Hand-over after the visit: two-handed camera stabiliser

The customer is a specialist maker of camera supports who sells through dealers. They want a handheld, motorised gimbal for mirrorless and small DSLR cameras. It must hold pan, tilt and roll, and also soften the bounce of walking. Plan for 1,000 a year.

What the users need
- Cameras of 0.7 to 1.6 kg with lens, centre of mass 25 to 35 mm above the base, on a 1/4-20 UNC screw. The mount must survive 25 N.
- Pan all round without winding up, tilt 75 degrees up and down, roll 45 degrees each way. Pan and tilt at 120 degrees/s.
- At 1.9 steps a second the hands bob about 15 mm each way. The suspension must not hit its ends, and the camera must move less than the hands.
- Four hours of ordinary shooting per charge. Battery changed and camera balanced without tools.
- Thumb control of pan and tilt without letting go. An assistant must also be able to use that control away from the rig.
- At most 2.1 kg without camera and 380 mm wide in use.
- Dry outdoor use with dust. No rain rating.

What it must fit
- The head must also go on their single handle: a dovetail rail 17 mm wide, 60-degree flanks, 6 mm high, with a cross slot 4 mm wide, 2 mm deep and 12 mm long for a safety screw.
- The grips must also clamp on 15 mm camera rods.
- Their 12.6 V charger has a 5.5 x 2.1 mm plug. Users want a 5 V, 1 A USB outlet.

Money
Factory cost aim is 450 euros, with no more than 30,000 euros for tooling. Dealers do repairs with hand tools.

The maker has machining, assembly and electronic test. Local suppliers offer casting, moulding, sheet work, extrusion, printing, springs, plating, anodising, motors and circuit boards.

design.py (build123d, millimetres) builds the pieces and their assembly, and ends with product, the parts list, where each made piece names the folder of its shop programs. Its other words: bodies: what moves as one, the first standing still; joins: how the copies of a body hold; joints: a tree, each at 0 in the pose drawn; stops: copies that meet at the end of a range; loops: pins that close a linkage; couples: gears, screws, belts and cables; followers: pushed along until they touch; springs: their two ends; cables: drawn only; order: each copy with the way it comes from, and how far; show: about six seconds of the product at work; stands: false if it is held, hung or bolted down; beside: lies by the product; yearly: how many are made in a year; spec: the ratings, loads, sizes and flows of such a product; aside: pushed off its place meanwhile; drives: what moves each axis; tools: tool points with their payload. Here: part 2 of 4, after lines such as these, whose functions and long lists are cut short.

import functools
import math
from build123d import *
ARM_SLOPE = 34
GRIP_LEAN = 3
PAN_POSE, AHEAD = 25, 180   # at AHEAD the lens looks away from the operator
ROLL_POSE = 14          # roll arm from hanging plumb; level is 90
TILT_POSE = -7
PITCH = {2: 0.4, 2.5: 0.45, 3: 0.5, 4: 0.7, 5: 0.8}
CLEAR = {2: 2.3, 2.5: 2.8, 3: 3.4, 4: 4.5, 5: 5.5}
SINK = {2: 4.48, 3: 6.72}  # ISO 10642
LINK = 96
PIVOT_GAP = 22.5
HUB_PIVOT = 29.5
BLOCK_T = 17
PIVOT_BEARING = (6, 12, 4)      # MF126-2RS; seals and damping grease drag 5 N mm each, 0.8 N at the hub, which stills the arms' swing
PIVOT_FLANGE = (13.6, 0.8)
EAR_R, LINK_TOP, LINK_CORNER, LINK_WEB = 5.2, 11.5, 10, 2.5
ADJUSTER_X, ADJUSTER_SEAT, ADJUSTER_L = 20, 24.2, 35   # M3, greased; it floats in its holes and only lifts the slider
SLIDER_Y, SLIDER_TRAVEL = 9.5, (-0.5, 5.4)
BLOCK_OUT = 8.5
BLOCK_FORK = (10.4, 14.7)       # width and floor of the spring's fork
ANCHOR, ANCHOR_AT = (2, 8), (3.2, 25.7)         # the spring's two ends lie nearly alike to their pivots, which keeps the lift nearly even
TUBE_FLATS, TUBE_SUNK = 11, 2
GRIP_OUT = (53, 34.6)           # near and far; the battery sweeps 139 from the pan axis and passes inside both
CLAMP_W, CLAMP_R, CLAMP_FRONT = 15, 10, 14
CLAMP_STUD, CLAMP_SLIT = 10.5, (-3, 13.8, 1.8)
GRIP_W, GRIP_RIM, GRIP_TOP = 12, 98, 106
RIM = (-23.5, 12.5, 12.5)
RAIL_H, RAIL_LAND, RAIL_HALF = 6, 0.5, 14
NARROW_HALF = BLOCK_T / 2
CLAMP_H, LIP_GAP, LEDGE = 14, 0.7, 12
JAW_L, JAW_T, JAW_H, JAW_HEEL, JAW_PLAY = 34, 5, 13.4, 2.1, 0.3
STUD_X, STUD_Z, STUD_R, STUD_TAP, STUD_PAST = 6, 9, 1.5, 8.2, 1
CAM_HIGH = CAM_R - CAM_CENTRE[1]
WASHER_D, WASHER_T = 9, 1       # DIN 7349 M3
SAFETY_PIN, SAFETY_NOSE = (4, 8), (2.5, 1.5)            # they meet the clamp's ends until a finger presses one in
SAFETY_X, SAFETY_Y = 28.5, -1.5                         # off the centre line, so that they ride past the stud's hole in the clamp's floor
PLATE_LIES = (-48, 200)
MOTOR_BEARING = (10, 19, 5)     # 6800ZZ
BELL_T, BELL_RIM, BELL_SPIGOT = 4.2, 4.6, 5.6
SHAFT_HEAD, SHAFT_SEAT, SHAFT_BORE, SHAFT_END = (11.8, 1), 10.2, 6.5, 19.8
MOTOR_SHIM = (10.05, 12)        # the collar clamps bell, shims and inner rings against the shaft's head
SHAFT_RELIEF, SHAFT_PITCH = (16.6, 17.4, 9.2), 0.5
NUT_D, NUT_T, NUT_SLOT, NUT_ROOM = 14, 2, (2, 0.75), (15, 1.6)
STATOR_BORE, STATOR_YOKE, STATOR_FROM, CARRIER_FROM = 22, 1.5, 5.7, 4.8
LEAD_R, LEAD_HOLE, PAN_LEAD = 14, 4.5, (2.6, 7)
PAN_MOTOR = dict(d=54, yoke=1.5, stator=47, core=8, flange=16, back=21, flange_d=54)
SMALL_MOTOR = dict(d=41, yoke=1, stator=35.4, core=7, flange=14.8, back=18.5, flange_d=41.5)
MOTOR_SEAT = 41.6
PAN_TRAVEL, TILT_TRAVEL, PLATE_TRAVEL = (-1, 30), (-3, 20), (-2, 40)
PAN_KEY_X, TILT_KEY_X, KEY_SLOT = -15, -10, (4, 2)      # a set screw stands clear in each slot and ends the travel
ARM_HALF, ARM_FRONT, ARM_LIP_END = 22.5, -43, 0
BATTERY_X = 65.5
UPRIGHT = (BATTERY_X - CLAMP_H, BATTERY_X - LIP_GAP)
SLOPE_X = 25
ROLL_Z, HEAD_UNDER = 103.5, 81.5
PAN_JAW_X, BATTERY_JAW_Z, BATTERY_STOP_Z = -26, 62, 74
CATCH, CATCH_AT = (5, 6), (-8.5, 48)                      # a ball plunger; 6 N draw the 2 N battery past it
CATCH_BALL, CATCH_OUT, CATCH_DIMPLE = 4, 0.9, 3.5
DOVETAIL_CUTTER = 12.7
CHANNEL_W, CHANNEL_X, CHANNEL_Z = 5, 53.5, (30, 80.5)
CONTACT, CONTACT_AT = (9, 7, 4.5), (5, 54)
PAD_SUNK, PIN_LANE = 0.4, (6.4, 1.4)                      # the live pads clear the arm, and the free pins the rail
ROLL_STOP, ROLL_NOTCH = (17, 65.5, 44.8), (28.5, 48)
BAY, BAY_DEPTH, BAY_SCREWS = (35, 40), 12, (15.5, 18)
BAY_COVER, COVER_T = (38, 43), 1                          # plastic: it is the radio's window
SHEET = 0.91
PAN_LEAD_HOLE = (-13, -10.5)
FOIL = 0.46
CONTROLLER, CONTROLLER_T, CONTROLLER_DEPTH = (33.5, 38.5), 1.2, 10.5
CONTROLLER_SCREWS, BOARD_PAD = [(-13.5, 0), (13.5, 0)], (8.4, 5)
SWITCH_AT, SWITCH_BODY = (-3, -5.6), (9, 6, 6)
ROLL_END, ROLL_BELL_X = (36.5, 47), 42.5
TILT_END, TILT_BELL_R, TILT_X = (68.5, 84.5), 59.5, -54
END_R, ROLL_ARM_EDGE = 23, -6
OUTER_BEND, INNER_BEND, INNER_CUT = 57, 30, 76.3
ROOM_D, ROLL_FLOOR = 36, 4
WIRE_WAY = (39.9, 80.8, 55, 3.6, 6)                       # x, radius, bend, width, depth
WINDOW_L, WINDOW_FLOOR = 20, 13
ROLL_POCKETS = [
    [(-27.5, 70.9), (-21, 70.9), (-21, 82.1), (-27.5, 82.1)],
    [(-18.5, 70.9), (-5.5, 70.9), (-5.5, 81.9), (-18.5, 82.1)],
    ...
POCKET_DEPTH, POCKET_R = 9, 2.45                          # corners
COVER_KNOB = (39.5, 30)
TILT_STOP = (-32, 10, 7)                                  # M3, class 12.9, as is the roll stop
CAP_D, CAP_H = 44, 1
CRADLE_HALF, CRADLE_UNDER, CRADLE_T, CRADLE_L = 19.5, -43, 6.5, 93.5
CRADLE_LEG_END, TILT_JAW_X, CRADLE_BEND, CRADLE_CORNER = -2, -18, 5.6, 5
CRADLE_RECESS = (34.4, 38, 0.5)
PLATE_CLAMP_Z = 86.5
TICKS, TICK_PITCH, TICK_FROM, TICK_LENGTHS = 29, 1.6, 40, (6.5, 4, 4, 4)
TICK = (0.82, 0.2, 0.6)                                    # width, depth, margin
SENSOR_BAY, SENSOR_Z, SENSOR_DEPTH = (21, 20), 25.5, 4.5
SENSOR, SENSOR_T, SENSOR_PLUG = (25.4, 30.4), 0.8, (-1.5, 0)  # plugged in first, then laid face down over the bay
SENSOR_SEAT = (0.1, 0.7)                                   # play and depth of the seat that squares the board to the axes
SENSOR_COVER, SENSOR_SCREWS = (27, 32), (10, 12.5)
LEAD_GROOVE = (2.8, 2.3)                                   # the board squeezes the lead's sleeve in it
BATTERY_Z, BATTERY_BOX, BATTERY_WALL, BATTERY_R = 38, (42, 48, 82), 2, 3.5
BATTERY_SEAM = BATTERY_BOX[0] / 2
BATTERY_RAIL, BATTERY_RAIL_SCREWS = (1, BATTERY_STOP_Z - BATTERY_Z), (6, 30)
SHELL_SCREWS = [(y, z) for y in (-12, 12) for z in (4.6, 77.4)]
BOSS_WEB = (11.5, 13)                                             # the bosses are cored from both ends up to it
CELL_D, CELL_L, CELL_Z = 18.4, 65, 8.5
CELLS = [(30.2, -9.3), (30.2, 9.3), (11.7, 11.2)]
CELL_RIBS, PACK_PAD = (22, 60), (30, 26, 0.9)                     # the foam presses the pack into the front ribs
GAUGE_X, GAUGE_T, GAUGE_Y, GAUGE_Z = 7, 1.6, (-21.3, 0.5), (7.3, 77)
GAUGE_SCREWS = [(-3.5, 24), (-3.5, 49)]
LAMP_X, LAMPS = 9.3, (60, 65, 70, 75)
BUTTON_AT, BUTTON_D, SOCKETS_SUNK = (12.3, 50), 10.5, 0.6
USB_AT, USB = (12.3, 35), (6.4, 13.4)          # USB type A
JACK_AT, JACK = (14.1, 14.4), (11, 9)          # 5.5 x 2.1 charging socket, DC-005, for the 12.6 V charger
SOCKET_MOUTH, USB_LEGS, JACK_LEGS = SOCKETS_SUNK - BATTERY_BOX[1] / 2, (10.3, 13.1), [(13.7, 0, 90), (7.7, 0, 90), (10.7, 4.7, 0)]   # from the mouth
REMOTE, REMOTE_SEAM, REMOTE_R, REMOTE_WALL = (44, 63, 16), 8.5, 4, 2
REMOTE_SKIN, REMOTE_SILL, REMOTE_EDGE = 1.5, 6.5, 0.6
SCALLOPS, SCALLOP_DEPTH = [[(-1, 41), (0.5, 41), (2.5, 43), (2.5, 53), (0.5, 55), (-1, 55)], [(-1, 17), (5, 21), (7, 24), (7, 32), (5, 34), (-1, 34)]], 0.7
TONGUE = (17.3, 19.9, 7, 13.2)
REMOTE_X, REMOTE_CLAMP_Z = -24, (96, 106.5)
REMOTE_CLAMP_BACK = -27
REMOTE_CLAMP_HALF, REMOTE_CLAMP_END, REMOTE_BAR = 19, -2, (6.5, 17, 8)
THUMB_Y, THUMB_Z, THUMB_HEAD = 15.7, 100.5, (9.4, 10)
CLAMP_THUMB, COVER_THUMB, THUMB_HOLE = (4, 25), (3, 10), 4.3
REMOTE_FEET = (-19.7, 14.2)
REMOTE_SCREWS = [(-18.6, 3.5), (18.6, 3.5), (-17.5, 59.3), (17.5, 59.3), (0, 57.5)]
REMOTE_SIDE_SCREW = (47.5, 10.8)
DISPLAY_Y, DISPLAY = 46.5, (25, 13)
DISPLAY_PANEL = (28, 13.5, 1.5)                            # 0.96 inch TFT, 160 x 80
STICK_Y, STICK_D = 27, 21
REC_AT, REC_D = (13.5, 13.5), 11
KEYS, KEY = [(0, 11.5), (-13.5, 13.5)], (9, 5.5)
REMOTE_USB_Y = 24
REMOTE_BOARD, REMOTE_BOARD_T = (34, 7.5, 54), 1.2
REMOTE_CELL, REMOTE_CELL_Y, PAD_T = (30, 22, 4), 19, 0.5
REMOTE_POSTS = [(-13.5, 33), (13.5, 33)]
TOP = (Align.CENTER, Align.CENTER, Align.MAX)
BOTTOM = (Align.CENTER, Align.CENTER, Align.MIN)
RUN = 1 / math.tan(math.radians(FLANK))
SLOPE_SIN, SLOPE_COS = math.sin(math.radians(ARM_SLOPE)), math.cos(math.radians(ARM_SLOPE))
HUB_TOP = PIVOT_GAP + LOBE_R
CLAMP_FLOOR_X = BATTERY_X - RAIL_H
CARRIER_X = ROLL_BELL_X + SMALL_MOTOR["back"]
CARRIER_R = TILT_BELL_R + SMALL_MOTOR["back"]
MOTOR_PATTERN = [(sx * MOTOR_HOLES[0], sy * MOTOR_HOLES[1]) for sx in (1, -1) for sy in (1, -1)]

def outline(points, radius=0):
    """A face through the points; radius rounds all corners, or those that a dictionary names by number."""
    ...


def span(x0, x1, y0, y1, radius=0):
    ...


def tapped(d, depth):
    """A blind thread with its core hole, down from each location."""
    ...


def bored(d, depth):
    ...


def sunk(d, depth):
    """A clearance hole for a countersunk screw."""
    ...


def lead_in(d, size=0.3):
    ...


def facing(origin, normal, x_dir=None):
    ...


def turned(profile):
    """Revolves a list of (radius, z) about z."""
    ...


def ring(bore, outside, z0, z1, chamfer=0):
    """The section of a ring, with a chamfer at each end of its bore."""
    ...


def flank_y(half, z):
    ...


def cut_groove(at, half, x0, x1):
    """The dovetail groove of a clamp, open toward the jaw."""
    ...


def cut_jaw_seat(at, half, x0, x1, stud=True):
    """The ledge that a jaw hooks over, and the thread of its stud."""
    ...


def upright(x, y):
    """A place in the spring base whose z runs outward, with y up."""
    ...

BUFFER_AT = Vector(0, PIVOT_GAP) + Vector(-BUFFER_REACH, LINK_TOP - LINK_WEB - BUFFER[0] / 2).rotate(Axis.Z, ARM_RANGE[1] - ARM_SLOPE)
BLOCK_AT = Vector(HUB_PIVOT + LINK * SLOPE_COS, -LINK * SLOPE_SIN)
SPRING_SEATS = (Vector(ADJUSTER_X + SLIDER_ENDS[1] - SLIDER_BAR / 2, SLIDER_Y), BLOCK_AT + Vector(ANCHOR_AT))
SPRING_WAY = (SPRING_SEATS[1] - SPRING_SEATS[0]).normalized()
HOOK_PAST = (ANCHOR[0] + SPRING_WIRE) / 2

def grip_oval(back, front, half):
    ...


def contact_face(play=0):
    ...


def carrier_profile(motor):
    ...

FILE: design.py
def make_pan_carrier():
    flange, back, r = PAN_MOTOR["flange"], PAN_MOTOR["back"], PAN_MOTOR["flange_d"] / 2
    with BuildPart() as carrier:
        turned(carrier_profile(PAN_MOTOR))
        with Locations(*[(x, y, back) for x, y in MOTOR_PATTERN]):
            bored(3, back - flange)
        with Locations((r - PAN_LEAD[1], 0, back)):
            bored(LEAD_HOLE, back - flange)
        with Locations(facing((r, 0, (flange + back) / 2), (1, 0, 0))):
            bored(*PAN_LEAD)
    return carrier.part


def make_motor_carrier():
    flange, back = SMALL_MOTOR["flange"], SMALL_MOTOR["back"]
    with BuildPart() as carrier:
        turned(carrier_profile(SMALL_MOTOR))
        with Locations(*[(x, y, back) for x, y in MOTOR_PATTERN]):
            bored(3, back - flange)
        with Locations((LEAD_R, 0, back)):
            bored(LEAD_HOLE, back - flange)
    return carrier.part


def shaft_profile():
    head, seat, journal, bore = SHAFT_HEAD[0] / 2, SHAFT_SEAT / 2 + 0.012, MOTOR_BEARING[0] / 2, SHAFT_BORE / 2
    low, (a, b, relief) = -SHAFT_HEAD[1], SHAFT_RELIEF
    return [(bore + 0.6, low), (head - 0.3, low), (head, low + 0.3), (head, 0), (seat, 0), (seat, BELL_T - 0.6), (journal, BELL_T - 0.15),
            (journal, a), (relief / 2, a), (relief / 2, b), (journal, b), (journal, SHAFT_END - 0.4), (journal - 0.4, SHAFT_END), (bore + 0.4, SHAFT_END), (bore, SHAFT_END - 0.4), (bore, low + 0.6)]


def make_motor_shaft():
    with BuildPart() as shaft:
        turned(shaft_profile())
    return shaft.part


NUT_PROFILE = [(MOTOR_BEARING[0] / 2, 0), (MOTOR_SHIM[1] / 2, 0), (MOTOR_SHIM[1] / 2, 0.3), (NUT_D / 2, 0.3), (NUT_D / 2, NUT_T - 0.3), (NUT_D / 2 - 0.3, NUT_T), (MOTOR_BEARING[0] / 2, NUT_T)]


def make_shaft_collar():
    with BuildPart() as collar:
        turned(NUT_PROFILE)
        with Locations((NUT_D / 2, 0, NUT_T), (-NUT_D / 2, 0, NUT_T)):
            Box(NUT_SLOT[0], NUT_SLOT[0], NUT_SLOT[1], align=TOP, mode=Mode.SUBTRACT)
    return collar.part


def stator(motor):
    r, top, end_turns = motor["stator"] / 2, STATOR_FROM + motor["core"], 1
    with BuildPart() as part:
        with BuildSketch(Plane.XY.offset(STATOR_FROM)):
            Circle(STATOR_BORE / 2 + STATOR_YOKE)
            with PolarLocations(r - 0.55, 24):
                Rectangle(0.8, r * 0.22)
            with PolarLocations((r + STATOR_BORE / 2) / 2, 24):
                Rectangle(r - STATOR_BORE / 2 - 1, 1.4)
            Circle(STATOR_BORE / 2, mode=Mode.SUBTRACT)
        extrude(amount=top - STATOR_FROM)
        with Locations((0, 0, top)):
            lead_in(STATOR_BORE)
        inner = STATOR_BORE / 2 + STATOR_YOKE + 0.2
        coil = outline([(inner, -inner * 0.115), (r - 1.2, -(r - 1.2) * 0.115), (r - 1.2, (r - 1.2) * 0.115), (inner, inner * 0.115)])
        with BuildSketch(Plane.XY.offset(STATOR_FROM - end_turns)):
            with PolarLocations(0, 24):
                add(coil)
        extrude(amount=motor["core"] + 2 * end_turns)
    return part.part


def magnet_ring(motor):
    inside, face = motor["d"] - 2 * motor["yoke"], motor["stator"] / 2 + 0.3
    with BuildPart() as part:
        turned(ring(inside, motor["d"], BELL_RIM, motor["flange"] - 0.5, 0.2))
        with PolarLocations((face + inside / 2 + 0.2) / 2, 22):
            with Locations((0, 0, STATOR_FROM)):
                Box(inside / 2 + 0.2 - face, face * 0.24, motor["core"], align=BOTTOM)
    return part.part


def make_pan_stator():
    return stator(PAN_MOTOR)


def make_motor_stator():
    return stator(SMALL_MOTOR)


def make_pan_magnet_ring():
    return magnet_ring(PAN_MOTOR)


def make_magnet_ring():
    return magnet_ring(SMALL_MOTOR)


CAP_PROFILE = [(0, CAP_H), (CAP_D / 2 - 0.6, CAP_H), (CAP_D / 2, CAP_H - 0.6), (CAP_D / 2, 0), (ROOM_D / 2 - 0.03, 0), (ROOM_D / 2 - 0.03, -0.9), (ROOM_D / 2 - 0.33, -1.2),
               (ROOM_D / 2 - 1.2, -1.2), (ROOM_D / 2 - 1.2, 0), (0, 0)]


def make_motor_cap():
    with BuildPart() as cap:
        turned(CAP_PROFILE)
    return cap.part


# Pan arm

PAN_CLAMP = Pos(PAN_JAW_X, 0, 0)
BATTERY_CLAMP = facing((BATTERY_X, 0, BATTERY_JAW_Z), (-1, 0, 0), (0, 0, 1))
BAY_MIDDLE = (SLOPE_X + RAIL_H + CLAMP_FLOOR_X) / 2
BAY_FACE = facing((BAY_MIDDLE, 0, BAY_MIDDLE - SLOPE_X), (1, 0, -1), (1, 0, 1))
BAY_PATTERN = [(sx * BAY_SCREWS[0], sy * BAY_SCREWS[1]) for sx in (1, -1) for sy in (1, -1)]
SWITCH_FACE = BAY_FACE * facing((SWITCH_AT[0], ARM_HALF, SWITCH_AT[1]), (0, 1, 0), (1, 0, 0))
ROLL_CARRIER = facing((ROLL_BELL_X, 0, ROLL_Z), (1, 0, 0), (0, 0, -1))
CHANNEL_COVER_Z = (36, BATTERY_STOP_Z - 2)


def notched(length, width, notch, radius):
    """A rectangle with its corners taken out."""
    x, y, a, b = length / 2, width / 2, length / 2 - notch, width / 2 - notch
    return outline([(a, -y), (a, -b), (x, -b), (x, b), (a, b), (a, y), (-a, y), (-a, b), (-x, b), (-x, -b), (-a, -b), (-a, -y)], radius)


def channel_cover_face(play=0):
    half = CHANNEL_W / 2 + 1.5 + play
    with BuildSketch(mode=Mode.PRIVATE) as sketch:
        add(span(-half, half, CHANNEL_COVER_Z[0] - play, CHANNEL_COVER_Z[1] + play, 1.7))
        if not play:
            add(Pos(*CONTACT_AT) * contact_face(0.3), mode=Mode.SUBTRACT)
    return sketch.sketch


def head_cover_face(play=0):
    with BuildSketch(mode=Mode.PRIVATE) as sketch:
        with Locations((0, ROLL_Z)):
            Circle(7 + play)
        add(span(-3.3 - play, 3.3 + play, CHANNEL_Z[1] + 0.5 - play, ROLL_Z, 1.7))
    return sketch.sketch


def switch_face(play=0):
    return span(-SWITCH_BODY[0] / 2 - play, SWITCH_BODY[0] / 2 + play, -SWITCH_BODY[1] / 2 - play, SWITCH_BODY[1] / 2 + play, 1.7)


def make_pan_arm():
    front, back = UPRIGHT
    top = ROLL_Z + ARM_HALF
    with BuildPart() as arm:
        side = [(ARM_FRONT, LIP_GAP), (ARM_LIP_END, LIP_GAP), (ARM_LIP_END, RAIL_H), (SLOPE_X + RAIL_H, RAIL_H), (back, back - SLOPE_X), (back, top),
                (front, top), (front, front), (CLAMP_H, CLAMP_H), (ARM_FRONT, CLAMP_H)]
        extrude(Plane.XZ * outline(side, {4: 15, 7: 22, 8: 22}), ARM_HALF, both=True)
        with BuildSketch(Plane.YZ.offset(front - 1)):
            add(span(-30, 30, ROLL_Z, top + 1))
            add(span(-30, -ARM_HALF + 8, HEAD_UNDER, HEAD_UNDER + 8))
            with Locations((0, ROLL_Z)):
                Circle(ARM_HALF, mode=Mode.SUBTRACT)
            with Locations((-ARM_HALF + 8, HEAD_UNDER + 8)):
                Circle(8, mode=Mode.SUBTRACT)
        extrude(amount=CLAMP_H + 1, mode=Mode.SUBTRACT)
        fillet(arm.edges().filter_by(Axis.Z).group_by(Axis.X)[0].sort_by(Axis.Y)[-1], 4)
        cut_groove(PAN_CLAMP, RAIL_HALF, -JAW_L, ARM_LIP_END - PAN_JAW_X + 1)
        cut_jaw_seat(PAN_CLAMP, RAIL_HALF, -JAW_L, JAW_L / 2 + 6)
        stop = BATTERY_STOP_Z - BATTERY_JAW_Z
        cut_groove(BATTERY_CLAMP, RAIL_HALF, -40, stop)
        with Locations(BATTERY_CLAMP * Pos(stop, flank_y(RAIL_HALF, RAIL_H) - DOVETAIL_CUTTER / 2, RAIL_H)):  # run-out of the groove
            Cone(DOVETAIL_CUTTER / 2 - RAIL_H * RUN, DOVETAIL_CUTTER / 2, RAIL_H, align=TOP, mode=Mode.SUBTRACT)
        cut_jaw_seat(BATTERY_CLAMP, RAIL_HALF, -JAW_L / 2 - 0.5, HEAD_UNDER - BATTERY_JAW_Z)
        extrude(BATTERY_CLAMP * span(stop - 5, HEAD_UNDER - BATTERY_JAW_Z, -ARM_HALF, 3.7 - RAIL_HALF), RAIL_H, mode=Mode.SUBTRACT)
        with Locations((PAN_KEY_X, 0, CLAMP_H)):
            bored(3, CLAMP_H)
        with Locations(facing((front, 0, ROLL_Z), (-1, 0, 0))):
            bored(MOTOR_SEAT, CARRIER_X - front)
            lead_in(MOTOR_SEAT)
            bored(NUT_ROOM[0], CARRIER_X - front + NUT_ROOM[1])
            bored(11, CLAMP_H)
        with Locations(facing((CLAMP_FLOOR_X, *CATCH_AT), (1, 0, 0))):
            bored(CATCH[0] + 0.1, CATCH[1] + 0.1)
        with Locations(ROLL_CARRIER * Pos(0, 0, back - ROLL_BELL_X)):
            with Locations(*MOTOR_PATTERN):
                sunk(3, back - CARRIER_X)
        with Locations(facing((front, *ROLL_STOP[:2]), (-1, 0, 0))):
            tapped(3, 7.2)
        half = CHANNEL_W / 2
        extrude(Plane.YZ.offset(CHANNEL_X) * span(-half, half, *CHANNEL_Z, 2), CLAMP_H, mode=Mode.SUBTRACT)
        extrude(Plane.YZ.offset(CARRIER_X) * span(-half, half, CHANNEL_Z[1] - 4, ROLL_Z), 6, mode=Mode.SUBTRACT)
        extrude(Plane.YZ.offset(CLAMP_FLOOR_X) * Pos(*CONTACT_AT) * contact_face(0.03), -CONTACT[2], mode=Mode.SUBTRACT)
        extrude(Plane.YZ.offset(CLAMP_FLOOR_X) * channel_cover_face(0.15), -FOIL - 0.1, mode=Mode.SUBTRACT)
        extrude(Plane.YZ.offset(back) * head_cover_face(0.15), -FOIL - 0.1, mode=Mode.SUBTRACT)
        with BuildPart(mode=Mode.SUBTRACT):
            extrude(BAY_FACE * notched(*BAY, 4.6, 2.1), -BAY_DEPTH)
            with Locations(*[BAY_FACE * Pos(x, y, -CONTROLLER_DEPTH) for x, y in CONTROLLER_SCREWS]):
                Box(*BOARD_PAD, 2, align=TOP, mode=Mode.SUBTRACT)
        with Locations(*[BAY_FACE * Pos(x, y, -CONTROLLER_DEPTH) for x, y in CONTROLLER_SCREWS]):
            tapped(2, 4.5)
        with Locations(*[BAY_FACE * Pos(x, y) for x, y in BAY_PATTERN]):
            tapped(2, 5)
        extrude(SWITCH_FACE * switch_face(), -4, mode=Mode.SUBTRACT)
    return arm.part


def bay_cover_face():
    with BuildSketch(mode=Mode.PRIVATE) as sketch:
        RectangleRounded(*BAY_COVER, 3)
        with Locations(*BAY_PATTERN):
            Circle(CLEAR[2] / 2, mode=Mode.SUBTRACT)
        with GridLocations(5.5, 1, 3, 1):
            SlotOverall(22, 2, rotation=90, mode=Mode.SUBTRACT)
        with Locations(PAN_LEAD_HOLE):
            Circle(2.5, mode=Mode.SUBTRACT)
    return sketch.sketch


def make_controller_cover():
    with BuildPart() as cover:
        extrude(bay_cover_face(), COVER_T)
    return cover.part


def make_channel_cover():
    with BuildPart() as cover:
        extrude(channel_cover_face(), FOIL)
    return cover.part


def make_head_cover():
    with BuildPart() as cover:
        extrude(head_cover_face(), FOIL)
    return cover.part


def make_controller_board():
    with BuildPart() as board:
        extrude(notched(*CONTROLLER, 4.6, 1.2), CONTROLLER_T)
        with Locations(*[(x, y, CONTROLLER_T) for x, y in CONTROLLER_SCREWS]):
            bored(2.2, CONTROLLER_T)
    return board.part


def make_power_switch():
    with BuildPart() as switch:
        extrude(switch_face(0.02), -SWITCH_BODY[2])
        extrude(span(-5.5, 5.5, -3.7, 3.7, 0.6), 0.8)
        extrude(Plane.XZ * outline([(-4, 0.8), (4, 0.8), (4, 1.1), (0, 1.3), (-4, 2.3)]), 2.6, both=True)
    return switch.part


def make_catch_body():
    r, room = CATCH[0] / 2, CATCH_BALL / 2 + 0.05
    with BuildPart() as body:
        turned([(0, -CATCH[1]), (r, -CATCH[1]), (r, 0), (room - 0.25, 0), (room, -0.5), (room, CATCH_OUT - CATCH_BALL - 1.1), (0, CATCH_OUT - CATCH_BALL - 1.1)])
    return body.part


def make_catch_ball():
    with BuildPart() as ball:
        Sphere(CATCH_BALL / 2)
    return ball.part


def make_arm_contact():
    with BuildPart() as contact:
        extrude(contact_face(), CONTACT[2] - 0.7)
        with GridLocations(3.5, 1, 2, 1):
            Cylinder(1, CONTACT[2] + PAD_SUNK, align=BOTTOM)
    return contact.part


def make_battery_contact():
    with BuildPart() as contact:
        extrude(Pos(0, 0, PAD_SUNK) * contact_face(), RAIL_H - PAD_SUNK)
        chamfer(contact.faces().sort_by(Axis.Z)[0].edges(), PIN_LANE[1] - PAD_SUNK)
    return contact.part


# Roll arm

ROLL_BELL = facing((ROLL_BELL_X, 0, 0), (1, 0, 0), (0, 0, -1))
TILT_CARRIER = facing((TILT_X, 0, -TILT_BELL_R), (0, 0, -1), (1, 0, 0))
ROLL_FLANK = facing((0, END_R, 0), (0, 1, 0), (1, 0, 0))   # x along the roll axis, y the distance from it


def bend(x, r, radius, x_from, r_from):
    """All that lies inside a quarter bend between the lines x and r."""
    return outline([(x_from, r_from), (x, r_from), (x, r), (x_from, r)], {2: radius})


def wire_cover_face(play=0):
    x, r, radius, width, _ = WIRE_WAY
    inner = width / 2 + 0.6 + play
    with BuildSketch(mode=Mode.PRIVATE) as sketch:
        add(bend(ROLL_END[1] + 20 * play, TILT_END[1] + 20 * play, OUTER_BEND, TILT_X + WINDOW_L - play, WINDOW_L - play))
        add(bend(x - inner, r - inner, radius - inner, -80, 0), mode=Mode.SUBTRACT)
        if not play:
            fillet([sketch.vertices().sort_by_distance((*corner, 0))[0] for corner in ((TILT_X + WINDOW_L, r - inner), (x - inner, WINDOW_L))], 1.7)
            with Locations(COVER_KNOB):
                Circle(CLEAR[3] / 2 + 1.3)
                Circle(CLEAR[3] / 2, mode=Mode.SUBTRACT)
            add(span(ROLL_STOP[2] - 0.6, 60, *ROLL_NOTCH, 1.2), mode=Mode.SUBTRACT)
        else:
            add(span(30, 42, COVER_KNOB[1] - 3.4, COVER_KNOB[1] + 3.4))
    return sketch.sketch


def make_roll_arm():
    x, r, radius, width, depth = WIRE_WAY
    with BuildPart() as arm:
        side = [(TILT_X, TILT_END[0]), (INNER_CUT - TILT_END[0], TILT_END[0]), (ROLL_END[0], INNER_CUT - ROLL_END[0]), (ROLL_END[0], 0), (ROLL_END[1], 0),
                (ROLL_END[1], TILT_END[1]), (TILT_X, TILT_END[1])]
        extrude(ROLL_FLANK * outline(side, {1: INNER_BEND, 2: INNER_BEND, 5: OUTER_BEND}), ROLL_ARM_EDGE - END_R)
        with Locations(facing((ROLL_END[0], 0, 0), (1, 0, 0))):
            Cylinder(END_R, ROLL_END[1] - ROLL_END[0], align=BOTTOM)
        with Locations((TILT_X, 0, -TILT_END[1])):
            Cylinder(END_R, TILT_END[1] - TILT_END[0], align=BOTTOM)
        necks = [e for e in arm.edges().filter_by(GeomType.LINE) if abs(e.center().Y - ROLL_ARM_EDGE) < 0.01 and e.length < 17 and (abs(e.center().Z) < END_R or e.center().X < TILT_X + END_R)]
        fillet(necks, 4)
        for pocket in ROLL_POCKETS:
            extrude(ROLL_FLANK * Pos(0, 0, ROLL_ARM_EDGE - END_R) * outline(pocket, POCKET_R), POCKET_DEPTH, mode=Mode.SUBTRACT)
        with Locations(facing((ROLL_END[1], 0, 0), (1, 0, 0))):
            bored(MOTOR_SEAT, ROLL_END[1] - ROLL_BELL_X)
            lead_in(MOTOR_SEAT)
            bored(SHAFT_HEAD[0] + 0.1, 12)
        with Locations(facing((ROLL_END[0], 0, 0), (-1, 0, 0), (0, 0, -1))):
            bored(ROOM_D, ROLL_BELL_X - ROLL_FLOOR - ROLL_END[0])
            with Locations(*[(a, b, ROLL_END[0] + ROLL_FLOOR - ROLL_BELL_X) for a, b in MOTOR_PATTERN]):
                sunk(3, ROLL_FLOOR)
        with Locations((TILT_X, 0, -TILT_END[0])):
            bored(MOTOR_SEAT, CARRIER_R - TILT_END[0])
            lead_in(MOTOR_SEAT)
            bored(NUT_ROOM[0], 20)
            with Locations((LEAD_R, 0)):
                bored(LEAD_HOLE, 20)
        with Locations(TILT_CARRIER * Pos(0, 0, TILT_END[1] - TILT_BELL_R)):
            bored(ROOM_D, TILT_END[1] - CARRIER_R - ROLL_FLOOR)
            with Locations(*[(a, b, CARRIER_R + ROLL_FLOOR - TILT_END[1]) for a, b in MOTOR_PATTERN]):
                sunk(3, ROLL_FLOOR)
        with Locations((*TILT_STOP[:2], -TILT_END[0])):
            tapped(3, 7.2)
        with BuildSketch(ROLL_FLANK):
            add(bend(x + width / 2, r + width / 2, radius + width / 2, TILT_X + 5, 5))
            add(bend(x - width / 2, r - width / 2, radius - width / 2, -80, 0), mode=Mode.SUBTRACT)
            with Locations((COVER_KNOB[0] + 1.6, COVER_KNOB[1])):
                SlotOverall(11, 4.6, rotation=90)
        extrude(amount=-depth, mode=Mode.SUBTRACT)
        with BuildSketch(ROLL_FLANK):
            with Locations((x, WINDOW_L / 2 - 1)):
                SlotOverall(WINDOW_L, width, rotation=90)
            with Locations((TILT_X + WINDOW_L / 2 - 1, r)):
                SlotOverall(WINDOW_L, width)
        extrude(amount=WINDOW_FLOOR - END_R, mode=Mode.SUBTRACT)
        extrude(ROLL_FLANK * wire_cover_face(0.15), -SHEET, mode=Mode.SUBTRACT)
        with Locations(ROLL_FLANK * Pos(*COVER_KNOB, -depth)):
            tapped(3, 6)
        stop_y = ROLL_STOP[0] - 2.75  # the roll stop's head runs into this notch
        extrude(ROLL_FLANK * span(ROLL_STOP[2] - 0.4, 60, *ROLL_NOTCH, 1.7), stop_y - END_R, mode=Mode.SUBTRACT)
    return arm.part


def make_wire_cover():
    with BuildPart() as cover:
        extrude(wire_cover_face(), SHEET)
    return cover.part


# Cradle

TILT_CLAMP = Pos(TILT_JAW_X, 0, 0)
CRADLE_TOP = CRADLE_UNDER + CRADLE_T
CRADLE_SEAT = facing((CRADLE_TOP, 0, 0), (1, 0, 0), (0, 1, 0))       # x across, y along the cradle
CRADLE_BACK = facing((CRADLE_UNDER, 0, SENSOR_Z), (-1, 0, 0), (0, 0, 1))
SENSOR_PATTERN = [(sx * SENSOR_SCREWS[0], sy * SENSOR_SCREWS[1]) for sx in (1, -1) for sy in (1, -1)]


def make_cradle():
    width, start, depth = CRADLE_RECESS
    with BuildPart() as cradle:
        side = [(CRADLE_LEG_END, LIP_GAP), (CRADLE_LEG_END, CLAMP_H), (CRADLE_TOP, CLAMP_H), (CRADLE_TOP, CRADLE_L), (CRADLE_UNDER, CRADLE_L), (CRADLE_UNDER, LIP_GAP)]
        extrude(Plane.XZ * outline(side, {2: CRADLE_BEND, 5: 3}), CRADLE_HALF, both=True)
        fillet(cradle.edges().filter_by(Axis.X).group_by(Axis.Z)[-1], CRADLE_CORNER)
        cut_groove(TILT_CLAMP, RAIL_HALF, -JAW_L, JAW_L)
        cut_jaw_seat(TILT_CLAMP, RAIL_HALF, CRADLE_TOP - TILT_JAW_X, JAW_L)
        with Locations((TILT_KEY_X, 0, CLAMP_H)):
            bored(3, CLAMP_H)
        extrude(CRADLE_SEAT * span(-width / 2, width / 2, start, CRADLE_L + 5, 1.7), -depth, mode=Mode.SUBTRACT)
        with BuildSketch(CRADLE_SEAT):
            with Locations((0, PLATE_CLAMP_Z - sum(PLATE_TRAVEL) / 2)):
                SlotOverall(PLATE_TRAVEL[1] - PLATE_TRAVEL[0] + 3, 3.4, rotation=90)
        extrude(amount=-CRADLE_T, mode=Mode.SUBTRACT)
        with BuildSketch(CRADLE_SEAT):
            for k in range(TICKS):
                length = TICK_LENGTHS[k % len(TICK_LENGTHS)]
                with Locations((TICK[2] - width / 2 + length / 2, TICK_FROM + k * TICK_PITCH)):
                    SlotOverall(length, TICK[0])
        extrude(amount=-depth - TICK[1], mode=Mode.SUBTRACT)
        extrude(CRADLE_BACK * span(-SENSOR_BAY[0] / 2, SENSOR_BAY[0] / 2, -SENSOR_BAY[1] / 2, SENSOR_BAY[1] / 2, 2.5), -SENSOR_DEPTH, mode=Mode.SUBTRACT)
        extrude(CRADLE_BACK * span(-SENSOR_Z, 0, -LEAD_GROOVE[0] / 2, LEAD_GROOVE[0] / 2), -SENSOR_SEAT[1] - LEAD_GROOVE[1], mode=Mode.SUBTRACT)
        with BuildSketch(CRADLE_BACK):
            RectangleRounded(SENSOR[0] + 2 * SENSOR_SEAT[0], SENSOR[1] + 2 * SENSOR_SEAT[0], 2)
        extrude(amount=-SENSOR_SEAT[1], mode=Mode.SUBTRACT)
        with Locations(*[CRADLE_BACK * Pos(x, y, -SENSOR_SEAT[1]) for x, y in SENSOR_PATTERN]):
            tapped(2, 4)
    return cradle.part


def sensor_cover_face():
    with BuildSketch(mode=Mode.PRIVATE) as sketch:
        RectangleRounded(*SENSOR_COVER, 3)
        with Locations(*SENSOR_PATTERN):
            Circle(CLEAR[2] / 2, mode=Mode.SUBTRACT)
    return sketch.sketch


def make_sensor_cover():
    with BuildPart() as cover:
        extrude(sensor_cover_face(), COVER_T)
    return cover.part


def make_sensor_board():
    with BuildPart() as board:
        with BuildSketch():
            RectangleRounded(*SENSOR, 2.5)
            with Locations(*SENSOR_PATTERN):
                Circle(1.1, mode=Mode.SUBTRACT)
        extrude(amount=SENSOR_T)
    return board.part


# Battery

BATTERY_SIDE = facing((0, -BATTERY_BOX[1] / 2, 0), (0, -1, 0), (1, 0, 0))   # x toward the back, y up
GAUGE_FACE = facing((GAUGE_X, 0, 0), (1, 0, 0), (0, 1, 0))


def shell_body(way, wall):
    """Half of the battery box, from the seam toward the front (-1) or the back (1), less a wall."""
    half, high = BATTERY_BOX[1] / 2 - wall, BATTERY_BOX[2] - wall
    with BuildPart(mode=Mode.PRIVATE) as body:
        extrude(Plane.YZ.offset(BATTERY_SEAM) * span(-half, half, wall, high, BATTERY_R - wall), way * (BATTERY_SEAM - wall), taper=1)
        fillet(body.faces().sort_by(Axis.X)[0 if way < 0 else -1].edges(), 2.5 - wall * 0.8)
    return body.part


def seam_band(outer, inner, depth):
    """A drafted band along the seam, between two depths in the wall."""
    with BuildPart(mode=Mode.PRIVATE) as band:
        for wall, taper, mode in ((outer, 2, Mode.ADD), (inner, -2, Mode.SUBTRACT)):
            half = BATTERY_BOX[1] / 2 - wall
            extrude(Plane.YZ.offset(BATTERY_SEAM) * span(-half, half, wall, BATTERY_BOX[2] - wall, BATTERY_R - wall), depth, taper=taper, mode=mode)
    return band.part


def cell_ribs(way, cells, play):
    floor = BATTERY_SEAM + way * (BATTERY_SEAM - BATTERY_WALL + 0.5)
    with BuildPart(mode=Mode.PRIVATE) as ribs:
        low, high = min(y for _, y in cells) - 7.5, max(y for _, y in cells) + 7.5
        for z in CELL_RIBS:
            extrude(Plane.YZ.offset(floor) * span(low, high, z - 0.75, z + 0.75), -way * 5, taper=1)
        with Locations(*[(x, y, CELL_Z) for x, y in cells]):
            Cylinder(CELL_D / 2 + play, CELL_L, align=BOTTOM, mode=Mode.SUBTRACT)
    return ribs.part


def pin_along_x(x0, x1, y, z, d):
    """A drafted pin along x that is d across at x1 and wider at x0."""
    return facing((x0, y, z), (x1 - x0, 0, 0)) * Solid.make_cone(d / 2 + abs(x1 - x0) * 0.011, d / 2, abs(x1 - x0))


def battery_windows():
    """The openings in the side of the front shell."""
    with BuildPart(mode=Mode.PRIVATE) as windows:
        with BuildSketch(BATTERY_SIDE * Pos(0, 0, -BATTERY_WALL - 0.7)):
            with Locations(*[(LAMP_X, z) for z in LAMPS]):
                Circle(0.8)
            with Locations(BUTTON_AT):
                Circle(BUTTON_D / 2 + 0.2)
            for at, size in ((USB_AT, USB), (JACK_AT, JACK)):
                with Locations(at):
                    RectangleRounded(size[0] + 0.4, size[1] + 0.4, 0.4)
        extrude(amount=BATTERY_WALL + 0.7)
    return windows.part


def boss_cores():
    return [pin_along_x(0, BOSS_WEB[0], y, z, 2.2) for y, z in SHELL_SCREWS]


def make_battery_front():
    with BuildPart() as shell:
        add(shell_body(-1, 0))
        add(shell_body(-1, BATTERY_WALL), mode=Mode.SUBTRACT)
        add(seam_band(1.1, BATTERY_WALL, 1.4))
        add(cell_ribs(-1, CELLS[2:], 0.03))
        for y, z in SHELL_SCREWS:
            add(pin_along_x(1, BATTERY_SEAM, y, z, 4.6))
            extrude(Plane.YZ.offset(1) * span(y - 0.75, y + 0.75, *sorted((z, z + math.copysign(3.3, z - 40)))), BATTERY_SEAM - 2, taper=0.6)
            add(pin_along_x(BATTERY_SEAM, BOSS_WEB[1], y, z, 1.55), mode=Mode.SUBTRACT)
        add(boss_cores(), mode=Mode.SUBTRACT)
        for y, z in GAUGE_SCREWS:
            add(pin_along_x(1, GAUGE_X, y, z, 4.8))
            add(pin_along_x(GAUGE_X, 1.6, y, z, 1.7), mode=Mode.SUBTRACT)
        with Locations(*[facing((0, 0, z), (-1, 0, 0)) for z in BATTERY_RAIL_SCREWS]):
            bored(CLEAR[3], BATTERY_WALL)
        with Locations(facing((0, CONTACT_AT[0], CONTACT_AT[1] - BATTERY_Z), (-1, 0, 0))):
            bored(5, BATTERY_WALL)
        add(battery_windows(), mode=Mode.SUBTRACT)
    return shell.part


SHELL_SCREW_SEAT = BATTERY_SEAM + 2.5


def screw_wells():
    return [pin_along_x(BATTERY_BOX[0], SHELL_SCREW_SEAT, y, z, 4.4) for y, z in SHELL_SCREWS]


def make_battery_back():
    with BuildPart() as shell:
        add(shell_body(1, 0))
        add(shell_body(1, BATTERY_WALL), mode=Mode.SUBTRACT)
        add(cell_ribs(1, CELLS[:2], 0.3))
        for y, z in SHELL_SCREWS:
            add(pin_along_x(BATTERY_BOX[0] - 1, BATTERY_SEAM, y, z, 6.6))
        add(seam_band(1, BATTERY_WALL + 0.15, 1.6), mode=Mode.SUBTRACT)
        add(screw_wells(), mode=Mode.SUBTRACT)
        with Locations(*[facing((SHELL_SCREW_SEAT, y, z), (1, 0, 0)) for y, z in SHELL_SCREWS]):
            bored(2.4, SHELL_SCREW_SEAT - BATTERY_SEAM)
    return shell.part


def gauge_face():
    (y0, y1), (z0, z1) = GAUGE_Y, GAUGE_Z
    return outline([(y0, z0), (y1, z0), (y1, z1 - 3), (-17, z1 - 3), (-17, z1), (y0, z1)], 1)


def make_gauge_board():
    with BuildPart() as board:
        extrude(gauge_face(), GAUGE_T)
        with Locations(*[(y, z, GAUGE_T) for y, z in GAUGE_SCREWS]):
            bored(2.4, GAUGE_T)
        with BuildSketch(Plane(origin=(SOCKET_MOUTH, 0, 0))):    # for the sockets' legs
            with Locations((USB_LEGS[0], USB_AT[1])), GridLocations(0, USB_LEGS[1], 1, 2):
                Circle(2.3 / 2)
            for depth, aside, angle in JACK_LEGS:
                with Locations((depth, JACK_AT[1] - aside)):
                    SlotOverall(3, 1, rotation=angle)
        extrude(amount=GAUGE_T, mode=Mode.SUBTRACT)
    return board.part


TAB = (24.6, 6, 0.3)


def make_cell_tab():
    with BuildPart() as tab:
        with BuildSketch():
            RectangleRounded(*TAB[:2], 1.5)
        extrude(amount=TAB[2])
    return tab.part


def make_pack_pad():
    with BuildPart() as pad:
        Box(*PACK_PAD, align=BOTTOM)
    return pad.part


def make_usb_socket():
    with BuildPart() as socket:
        Box(*USB, 14, align=TOP)
        Box(USB[0] - 1.2, USB[1] - 1, 9, align=TOP, mode=Mode.SUBTRACT)
        with Locations((1, 0, -0.6)):
            Box(1.8, 11, 9, align=TOP)
        extrude(Pos(0, 0, -4) * span(GAUGE_X + GAUGE_T - USB_AT[0], -USB[0] / 2, -USB[1] / 2, USB[1] / 2), -10)
    return socket.part


def make_charging_socket():
    with BuildPart() as socket:
        Box(*JACK, 14, align=TOP)
        with Locations((1, 0)):
            bored(6, 9)
            with Locations((0, 0, -1.2)):
                Cylinder(1, 8, align=TOP)
    return socket.part


def make_gauge_button():
    with BuildPart() as button:
        turned([(0, -0.3), (BUTTON_D / 2 - 1, 0.2), (BUTTON_D / 2, 0), (BUTTON_D / 2, -2.2), (1.5, -2.2), (1.5, -4), (0, -4)])
        with Locations((0, 0, -4)):
            Box(2 * (BUTTON_AT[0] - GAUGE_X - GAUGE_T), 7, 4, align=TOP)
    return button.part


# Remote

def rim_notch(x0, x1):
    """The room that a grip's rim takes, drawn on from its widest line."""
    with BuildSketch(mode=Mode.PRIVATE) as sketch:
        add(grip_oval(*RIM))
        add(span(x0, x1, -RIM[2], RIM[2]))
    return sketch.sketch


def make_remote_clamp():
    low, high = REMOTE_CLAMP_Z
    with BuildPart() as clamp:
        extrude(Pos(0, 0, low) * span(REMOTE_CLAMP_BACK, REMOTE_CLAMP_END, -REMOTE_CLAMP_HALF, REMOTE_CLAMP_HALF, {0: 3, 3: 3}), high - low)
        extrude(rim_notch((RIM[0] + RIM[1]) / 2, 10), high, mode=Mode.SUBTRACT)
        with Locations(*[facing((REMOTE_CLAMP_END, s * THUMB_Y, THUMB_Z), (1, 0, 0)) for s in (1, -1)]):
            tapped(4, 9)
        with Locations(*[facing((REMOTE_FEET[0], s * REMOTE_FEET[1], low), (0, 0, -1)) for s in (1, -1)]):
            bored(6, 3.5)
            bored(CLEAR[3], high - low)
    return clamp.part

def make_remote_bar():
    x0, x1, high = REMOTE_BAR
    with BuildPart() as bar:
        extrude(Pos(0, 0, THUMB_Z - high / 2) * span(x0, x1, -REMOTE_CLAMP_HALF, REMOTE_CLAMP_HALF, 1), high)
        extrude(grip_oval(*RIM), GRIP_TOP + 1, mode=Mode.SUBTRACT)
        with Locations(*[facing((x1, s * THUMB_Y, THUMB_Z), (1, 0, 0)) for s in (1, -1)]):
            bored(THUMB_HOLE, x1 - x0)
    return bar.part


def remote_room():
    half, top = REMOTE[0] / 2 - REMOTE_WALL, REMOTE[1] - REMOTE_WALL
    lug = top - 4.6
    side = [(half, REMOTE_SILL), (half, lug), (half - 5.2, lug), (half - 5.2, top), (3, top), (3, lug - 1.8)]
    return outline(side + [(-x, y) for x, y in side[::-1]], 2.1)


def remote_skin(z0, z1):
    return extrude(Pos(0, 0, z0) * span(-REMOTE[0] / 2, REMOTE[0] / 2, 0, REMOTE[1], REMOTE_R), z1 - z0)


REMOTE_BOARD_Z = REMOTE_SEAM - REMOTE_BOARD_T


def make_remote_front():
    half, (side_y, side_z) = REMOTE[0] / 2, REMOTE_SIDE_SCREW
    with BuildPart() as case:
        remote_skin(0, REMOTE_SEAM)
        chamfer(case.faces().sort_by(Axis.Z)[0].edges(), REMOTE_EDGE)
        extrude(Pos(0, 0, REMOTE_SKIN) * remote_room(), REMOTE_SEAM, mode=Mode.SUBTRACT)
        for s in (1, -1):
            y0, y1 = side_y - TONGUE[2] / 2, side_y + TONGUE[2] / 2
            extrude(Pos(0, 0, REMOTE_SKIN) * span(s * TONGUE[0], s * (half - 1), y0, y1), REMOTE_SEAM - REMOTE_SKIN)
            extrude(Pos(0, 0, REMOTE_SEAM) * span(s * TONGUE[0], s * TONGUE[1], y0, y1), TONGUE[3] - REMOTE_SEAM)
            with Locations(facing((s * half, side_y, side_z), (s, 0, 0))):
                bored(2, 6)
            for scallop in SCALLOPS:
                extrude(outline([(s * (half - x), y) for x, y in scallop], dict.fromkeys(range(1, 5), 1.7)), SCALLOP_DEPTH, mode=Mode.SUBTRACT)
        with Locations(*[(x, y, REMOTE_SKIN) for x, y in REMOTE_POSTS]):
            Cylinder(2.4, REMOTE_BOARD_Z - REMOTE_SKIN, align=BOTTOM)
        with Locations(*[(x, y, REMOTE_BOARD_Z) for x, y in REMOTE_POSTS]):
            tapped(2, 4.5)
        with BuildSketch():
            with Locations((0, DISPLAY_Y)):
                RectangleRounded(*DISPLAY, 2)
            with Locations((0, STICK_Y)):
                Circle(5)
            with Locations(REC_AT):
                Circle(REC_D / 2 + 0.15)
            with Locations(*KEYS):
                SlotOverall(KEY[0] + 0.3, KEY[1] + 0.3)
        extrude(amount=REMOTE_SKIN, mode=Mode.SUBTRACT)
        extrude(Pos(0, 0, REMOTE_BOARD_Z - 3.1) * span(half - 3, half + 1, REMOTE_USB_Y - 4.1, REMOTE_USB_Y + 4.1), 6, mode=Mode.SUBTRACT)
        with Locations(*[(x, y, REMOTE_SEAM) for x, y in REMOTE_SCREWS]):
            tapped(2, 5.3)
        with Locations(*[facing((s * REMOTE_FEET[1], 0, REMOTE_FEET[0] - REMOTE_X), (0, -1, 0)) for s in (1, -1)]):
            bored(3, REMOTE_SILL + 0.1)
    return case.part


def make_remote_back():
    half, (side_y, side_z) = REMOTE[0] / 2, REMOTE_SIDE_SCREW
    with BuildPart() as case:
        remote_skin(REMOTE_SEAM, REMOTE[2])
        chamfer(case.faces().sort_by(Axis.Z)[-1].edges(), REMOTE_EDGE)
        extrude(Pos(0, 0, REMOTE_SEAM) * remote_room(), REMOTE[2] - REMOTE_SKIN - REMOTE_SEAM, mode=Mode.SUBTRACT)
        with Locations(*[(x, y, REMOTE[2]) for x, y in REMOTE_SCREWS]):
            sunk(2, REMOTE[2])
        with Locations(*[facing((s * half, side_y, side_z), (s, 0, 0)) for s in (1, -1)]):
            bored(CLEAR[2], 3)
    return case.part


def remote_board_face():
    half, y0, y1 = REMOTE_BOARD[0] / 2, *REMOTE_BOARD[1:]
    tab = [(half, REMOTE_USB_Y - 6), (half + 2.5, REMOTE_USB_Y - 6), (half + 2.5, REMOTE_USB_Y + 6), (half, REMOTE_USB_Y + 6)]
    return outline([(x, -y) for x, y in [(-half, y0), (half, y0), *tab, (half, y1), (-half, y1)]], 1)


def make_remote_board():
    with BuildPart() as board:
        extrude(remote_board_face(), REMOTE_BOARD_T)
        with Locations(*[(x, -y, REMOTE_BOARD_T) for x, y in REMOTE_POSTS]):
            bored(2.2, REMOTE_BOARD_T)
    return board.part


STICK_PROFILE = [(0, 2.3), (1.5, 2.3), (1.5, 0.3), (STICK_D / 2, 0.3), (STICK_D / 2, 1.2), (STICK_D / 2 - 1, 2), (7, 2.6), (6, 2.6), (6, 4), (5.5, 4.5), (3, 4.5), (2.6, 4.9), (0, 4.9)]


def make_joystick_cap():
    with BuildPart() as cap:
        turned(STICK_PROFILE)
    return cap.part


def make_joystick():
    with BuildPart() as stick:
        with Locations((0, 0, REMOTE_SKIN + 0.3)):
            Box(16, 16, REMOTE_BOARD_Z - REMOTE_SKIN - 0.3, align=BOTTOM)
            Cylinder(1.545, REMOTE_SKIN + 2.5, align=TOP)
    return stick.part


def push_key(face):
    with BuildPart() as key:
        extrude(Pos(0, 0, -1) * face, 3.2)
        chamfer(key.faces().sort_by(Axis.Z)[0].edges(), 0.5)
        with Locations((0, 0, 2.2)):
            Box(5, 5, REMOTE_BOARD_Z - 2.2, align=BOTTOM)
    return key.part


def make_record_key():
    return push_key(Circle(REC_D / 2))


def make_menu_key():
    return push_key(SlotOverall(*KEY))


def make_display():
    with BuildPart() as display:
        Box(*DISPLAY_PANEL, align=BOTTOM)
    return display.part


def make_cell_pad():
    with BuildPart() as pad:
        Box(*REMOTE_CELL[:2], PAD_T, align=TOP)
    return pad.part


def make_remote_cell():
    with BuildPart() as cell:
        Box(*REMOTE_CELL, align=TOP)
        fillet(cell.edges().filter_by(Axis.Y), 1.5)
    return cell.part


# Standard parts

def cap_screw(d, length):
    head, key = {2.5: (4.5, 2), 3: (5.5, 2.5), 4: (7, 3), 5: (8.5, 4)}[d]
    with BuildPart() as screw:
        turned([(0, -length), (0.38 * d, -length), (d / 2, 0.12 * d - length), (d / 2, 0), (head / 2, 0), (head / 2, 0.9 * d), (head / 2 - 0.09 * d, d), (0, d)])
        with BuildSketch(Plane.XY.offset(d)):
            RegularPolygon(key / 2, 6, major_radius=False)
        extrude(amount=-0.55 * d, mode=Mode.SUBTRACT)
    return screw.part


def pan_screw(d, length, tip=0.12):
    head, high = {2: (4, 1.6), 2.2: (4.2, 1.8), 3: (5.6, 2.4), 4: (8, 3.1)}[d]
    with BuildPart() as screw:
        turned([(0, -length), (d / 2 - min(tip, 0.4) * d, -length), (d / 2, tip * d - length), (d / 2, 0), (head / 2, 0), (head / 2, 0.45 * high), (0.42 * head, 0.8 * high), (0.3 * head, high), (0, high)])
        with Locations(Pos(0, 0, high), Pos(0, 0, high) * Rot(0, 0, 90)):
            Box(0.52 * head, 0.12 * head, 0.55 * high, align=TOP, mode=Mode.SUBTRACT)
    return screw.part


def sunk_screw(d, length):
    with BuildPart() as screw:
        turned([(0, -length), (0.4 * d, -length), (d / 2, 0.1 * d - length), (d / 2, (d - SINK[d]) / 2), (SINK[d] / 2, 0), (0, 0)])
        with BuildSketch():
            RegularPolygon(d / 3, 6, major_radius=False)
        extrude(amount=-0.42 * d, mode=Mode.SUBTRACT)
    return screw.part


def thumbscrew(d, length):
    head, high = THUMB_HEAD
    with BuildPart() as screw:
        turned([(0, -length), (d / 2 - 0.4, -length), (d / 2, 0.4 - length), (d / 2, 0), (head / 2 - 0.5, 0), (head / 2, 0.5), (head / 2, high - 1), (head / 2 - 1, high), (0, high)])
        with PolarLocations(head / 2, 30):
            Box(0.5, 0.5, high, rotation=(0, 0, 45), align=BOTTOM, mode=Mode.SUBTRACT)
    return screw.part


def stud(length, socket=False):
    with BuildPart() as rod:
        turned([(0, -length), (1.15, -length), (1.5, 0.35 - length), (1.5, 0), (0, 0)])
        if socket:
            with BuildSketch():
                RegularPolygon(0.75, 6, major_radius=False)
            extrude(amount=-3, mode=Mode.SUBTRACT)
    return rod.part


def revolved(profile):
    with BuildPart() as part:
        turned(profile)
    return part.part


def make_pivot_outer_ring():
    r, flange, low = PIVOT_BEARING[1] / 2, PIVOT_FLANGE, PIVOT_FLANGE[1] - PIVOT_BEARING[2]
    return revolved([(4.1, low), (r - 0.2, low), (r, low + 0.2), (r, 0), (flange[0] / 2, 0), (flange[0] / 2, flange[1]), (4.1, flange[1])])


def make_motor_outer_ring():
    r, w = MOTOR_BEARING[1] / 2, MOTOR_BEARING[2]
    return revolved([(6.55, 0), (r - 0.3, 0), (r, 0.3), (r, w - 0.3), (r - 0.3, w), (6.55, w)])


def make_anchor_pin():
    r, length = ANCHOR[0] / 2, ANCHOR[1]
    return revolved([(0, 0), (r - 0.2, 0), (r, 0.2), (r, length - 0.2), (r - 0.2, length), (0, length)])


def make_grommet():
    return revolved([(1, -0.8), (3.2, -0.8), (3.2, 0), (2.5, 0), (2.5, COVER_T), (3.2, COVER_T), (2.8, COVER_T + 0.9), (1, COVER_T + 0.9)])


def make_cell():
    r = CELL_D / 2
    return revolved([(0, 0), (r - 0.4, 0), (r, 0.5), (r, CELL_L - 1.7), (r - 0.4, CELL_L - 1.2), (3.3, CELL_L - 1.2), (3.3, CELL_L), (0, CELL_L)])


# Places

FLIP = Rot(180, 0, 0)
STAND = LINK_CORNER + (LINK_TOP - LINK_CORNER) * SLOPE_COS - (LINK_CORNER - EAR_R) * SLOPE_SIN
HUB_Z = STAND + LINK * SLOPE_SIN
SIDES = [facing((0, 0, HUB_Z), (s, 0, 0), (0, s, 0)) for s in (-1, 1)]   # near, far
BLOCKS = [side * Pos(BLOCK_AT) for side in SIDES]
LINKS = [place for side, block in zip(SIDES, BLOCKS) for place in (side * Pos(HUB_PIVOT, PIVOT_GAP) * Rot(0, 0, -ARM_SLOPE), block * Rot(0, 0, 180 - ARM_SLOPE))]
PIVOTS = [link * Pos(x, 0) for link in LINKS for x in (0, LINK)]
PIVOT_FACES = [pivot * turn * Pos(0, 0, BLOCK_T / 2) for pivot in PIVOTS for turn in (Pos(), FLIP)]
ADJUSTERS = [side * facing((ADJUSTER_X, ADJUSTER_SEAT, 0), (0, 1, 0)) for side in SIDES]
SLIDERS = [side * upright(ADJUSTER_X, SLIDER_Y) for side in SIDES]
SPRINGS = [side * facing(SPRING_SEATS[0] - SPRING_WAY * HOOK_PAST, SPRING_WAY, SPRING_WAY.rotate(Axis.Z, 90)) for side in SIDES]
BUFFERS = [block * Pos(BUFFER_AT) * turn * Pos(0, 0, BLOCK_FORK[0] / 2 + 0.1) for block in BLOCKS for turn in (Pos(), FLIP)]
TUBES = [block * facing((BLOCK_OUT - TUBE_SUNK, PIVOT_GAP / 2, 0), (1, 0, 0), (0, 0, 1)) for block in BLOCKS]
GRIPS = [Pos((block * Pos(out, PIVOT_GAP / 2)).position) * Rot(0, -GRIP_LEAN, 0) for block, out in zip(BLOCKS, GRIP_OUT)]
REMOTE_AT = GRIPS[0] * facing((REMOTE_X, 0, REMOTE_CLAMP_Z[1]), (1, 0, 0), (0, 1, 0))

FOOT = Pos(0, 0, HUB_Z + HUB_TOP) * Rot(0, 0, 90)
PAN_BELL = FOOT * Pos(0, 0, CLAMP_H)
HEAD = Pos(0, 0, HUB_Z + HUB_TOP + CLAMP_H + PAN_MOTOR["back"]) * Rot(0, 0, PAN_POSE)
BATTERY = HEAD * Pos(BATTERY_X, 0, BATTERY_Z)
ROLL = HEAD * Pos(0, 0, ROLL_Z) * Rot(-ROLL_POSE, 0, 0)
TILT = ROLL * Pos(TILT_X, 0, -TILT_BELL_R) * Rot(0, 0, TILT_POSE - 90)
PLATE_CLAMP = TILT * facing((CRADLE_TOP - CRADLE_RECESS[2] + CLAMP_H, 0, PLATE_CLAMP_Z), (-1, 0, 0), (0, -1, 0))
ROTORS = [PAN_BELL, ROLL * ROLL_BELL, TILT * FLIP]
CARRIERS = [HEAD * Pos(0, 0, -PAN_MOTOR["back"]), HEAD * ROLL_CARRIER, ROLL * TILT_CARRIER]
CLAMPS = [(FOOT, NARROW_HALF), (HEAD * PAN_CLAMP, RAIL_HALF), (HEAD * BATTERY_CLAMP, RAIL_HALF), (TILT * TILT_CLAMP, RAIL_HALF), (PLATE_CLAMP, NARROW_HALF)]
JAWS = [place * Pos(0, -half) for place, half in CLAMPS]
LEVER_SPIN = (0, 10, 10, 15, 180)
LEVER_SEATS = [*[jaw * Pos(STUD_X, -JAW_T, STUD_Z) * Rot(0, 0, 180) * Rot(0, spin, 0) for jaw, spin in zip(JAWS, LEVER_SPIN)],
               TILT * facing((CRADLE_UNDER, 0, PLATE_CLAMP_Z), (0, 0, 1), (0, 1, 0)),
               *[grip * facing((-CLAMP_R, 0, CLAMP_STUD), (0, 1, 0), (0, 0, -1)) for grip in GRIPS]]
LEVER_POSE = (0, 0, 0, 0, 50, 0, 0, 0)
LEVER_PINS = [seat * Pos(0, WASHER_T + CAM_HIGH) for seat in LEVER_SEATS]
OUTWARD = Rot(-90, 0, 0)
SIDE_PARTS = BATTERY * BATTERY_SIDE * Pos(0, 0, -SOCKETS_SUNK)
CELL_PLACES = [BATTERY * Pos(x, y, CELL_Z) * (Pos(0, 0, CELL_L) * FLIP if k == 1 else Pos()) for k, (x, y) in enumerate(CELLS)]
TABS = [BATTERY * facing(((a[0] + b[0]) / 2, (a[1] + b[1]) / 2, z), (0, 0, up), (b[0] - a[0], b[1] - a[1], 0))
        for a, b, z, up in ((CELLS[0], CELLS[1], CELL_Z + CELL_L, 1), (CELLS[1], CELLS[2], CELL_Z, -1))]
FLOOR_SCREWS = [*[ROLL * ROLL_BELL * Pos(x, y, -ROLL_FLOOR) * FLIP for x, y in MOTOR_PATTERN],
                *[CARRIERS[1] * Pos(x, y, UPRIGHT[1] - ROLL_BELL_X) for x, y in MOTOR_PATTERN],
                *[CARRIERS[2] * Pos(x, y, SMALL_MOTOR["back"] + ROLL_FLOOR) for x, y in MOTOR_PATTERN]]
CONTROLLER_AT = HEAD * BAY_FACE * Pos(0, 0, -CONTROLLER_DEPTH)
PAN_LEAD_IN = CARRIERS[0] * facing((PAN_MOTOR["flange_d"] / 2, 0, (PAN_MOTOR["flange"] + PAN_MOTOR["back"]) / 2), (1, 0, 0))
SENSOR_LEAD_IN = TILT * facing((CRADLE_UNDER + SENSOR_SEAT[1] + LEAD_GROOVE[1] / 2, 0, SENSOR_Z - SENSOR[0] / 2), (0, 0, -1))
SENSOR_BACK = TILT * CRADLE_BACK * Pos(0, 0, SENSOR_T - SENSOR_SEAT[1])
SENSOR_AT = SENSOR_BACK * FLIP
CATCH_FACE = HEAD * facing((CLAMP_FLOOR_X - 0.1, *CATCH_AT), (1, 0, 0))
PLATE_TIP = math.degrees(math.atan2(SAFETY_NOSE[1], NARROW_HALF - SAFETY_Y - SAFETY_NOSE[0] / 2 + 0.2))
PLATE_AT = Pos(*PLATE_LIES) * Rot(0, 0, 180) * Rot(180 + PLATE_TIP, 0, 0) * Pos(0, -NARROW_HALF, -RAIL_H)
REMOTE_BOARD_AT = REMOTE_AT * Pos(0, 0, REMOTE_SEAM) * FLIP
BOARD_SCREWS = [CONTROLLER_AT * Pos(x, y, CONTROLLER_T) for x, y in CONTROLLER_SCREWS] + [HEAD * BAY_FACE * Pos(x, y, COVER_T) for x, y in BAY_PATTERN]
REMOTE_SMALL_SCREWS = [REMOTE_AT * facing((s * REMOTE[0] / 2, *REMOTE_SIDE_SCREW), (s, 0, 0)) for s in (1, -1)] + [REMOTE_AT * Pos(x, y, REMOTE_SEAM) for x, y in REMOTE_POSTS]


# The product

def spot(place, *point):
    return [round(v, 3) for v in (place * Pos(*point)).position]


def way(place, *direction):
    return [round(v, 5) for v in (place * Pos(*direction)).position - place.position]


def copies(name, *numbers):
    return [f"{name}-{n}" for n in numbers]


def run_of(name, first, last):
    return copies(name, *range(first, last + 1))


def made(folder, material, finish):
    return {"folder": folder, "material": material, "finish": finish}


def unit(name, finish, material, grams):
    return {"bought": name, "finish": finish, "material": material, "grams": grams}


def thread(male, d, start, end, pitch=None):
    return {"male": male, "d": d, "pitch": pitch or PITCH[d], "from": list(start), "to": list(end)}


def hinge(name, on, moves, place, **more):
    return {"name": name, "type": "hinge", "on": on, "moves": moves, "at": spot(place, 0, 0, 0), "axis": way(place, 0, 0, 1), **more}


def slide(name, on, moves, place, direction, travel, **more):
    return {"name": name, "type": "slide", "on": on, "moves": moves, "at": spot(place, 0, 0, 0), "axis": way(place, *direction), "range": list(travel), **more}


def put(names, place=None, direction=(0, 0, 1), travel=40):
    names = [names] if isinstance(names, str) else names
    return {"put": names, "from": way(place, *direction), "travel": travel} if place else {"put": names}


def group(name, steps, place, direction=(0, 0, 1), travel=40):
    return [{"group": name, "steps": steps}, put("@" + name, place, direction, travel)]


def lead(d, *stations):
    """A cable through stations of body, place, point and direction."""
    return {"d": d, "finish": "black rubber", "through": [[body, spot(place, *point), way(place, *Vector(direction).normalized())] for body, place, point, direction in stations]}


def phases(*stations):
    """The three wires of a motor, laid together along one way."""
    wires, across = [{"d": PHASE_WIRE, "finish": "black rubber", "through": []} for _ in range(3)], Vector(0.3, 1, 0.2)
    for body, point, direction in lead(0, *stations)["through"]:
        along = Vector(direction)
        across = (across - along * across.dot(along)).normalized()
        for k, wire in enumerate(wires):
            aside = across.rotate(Axis((0, 0, 0), along), 120 * k) * PHASE_WIRE / math.sqrt(3)
            wire["through"].append([body, [round(v, 3) for v in Vector(point) + aside], direction])
    return wires


PHASE_WIRE, SUPPLY_WIRE = 0.7, 1.1    # 28 and 24 AWG
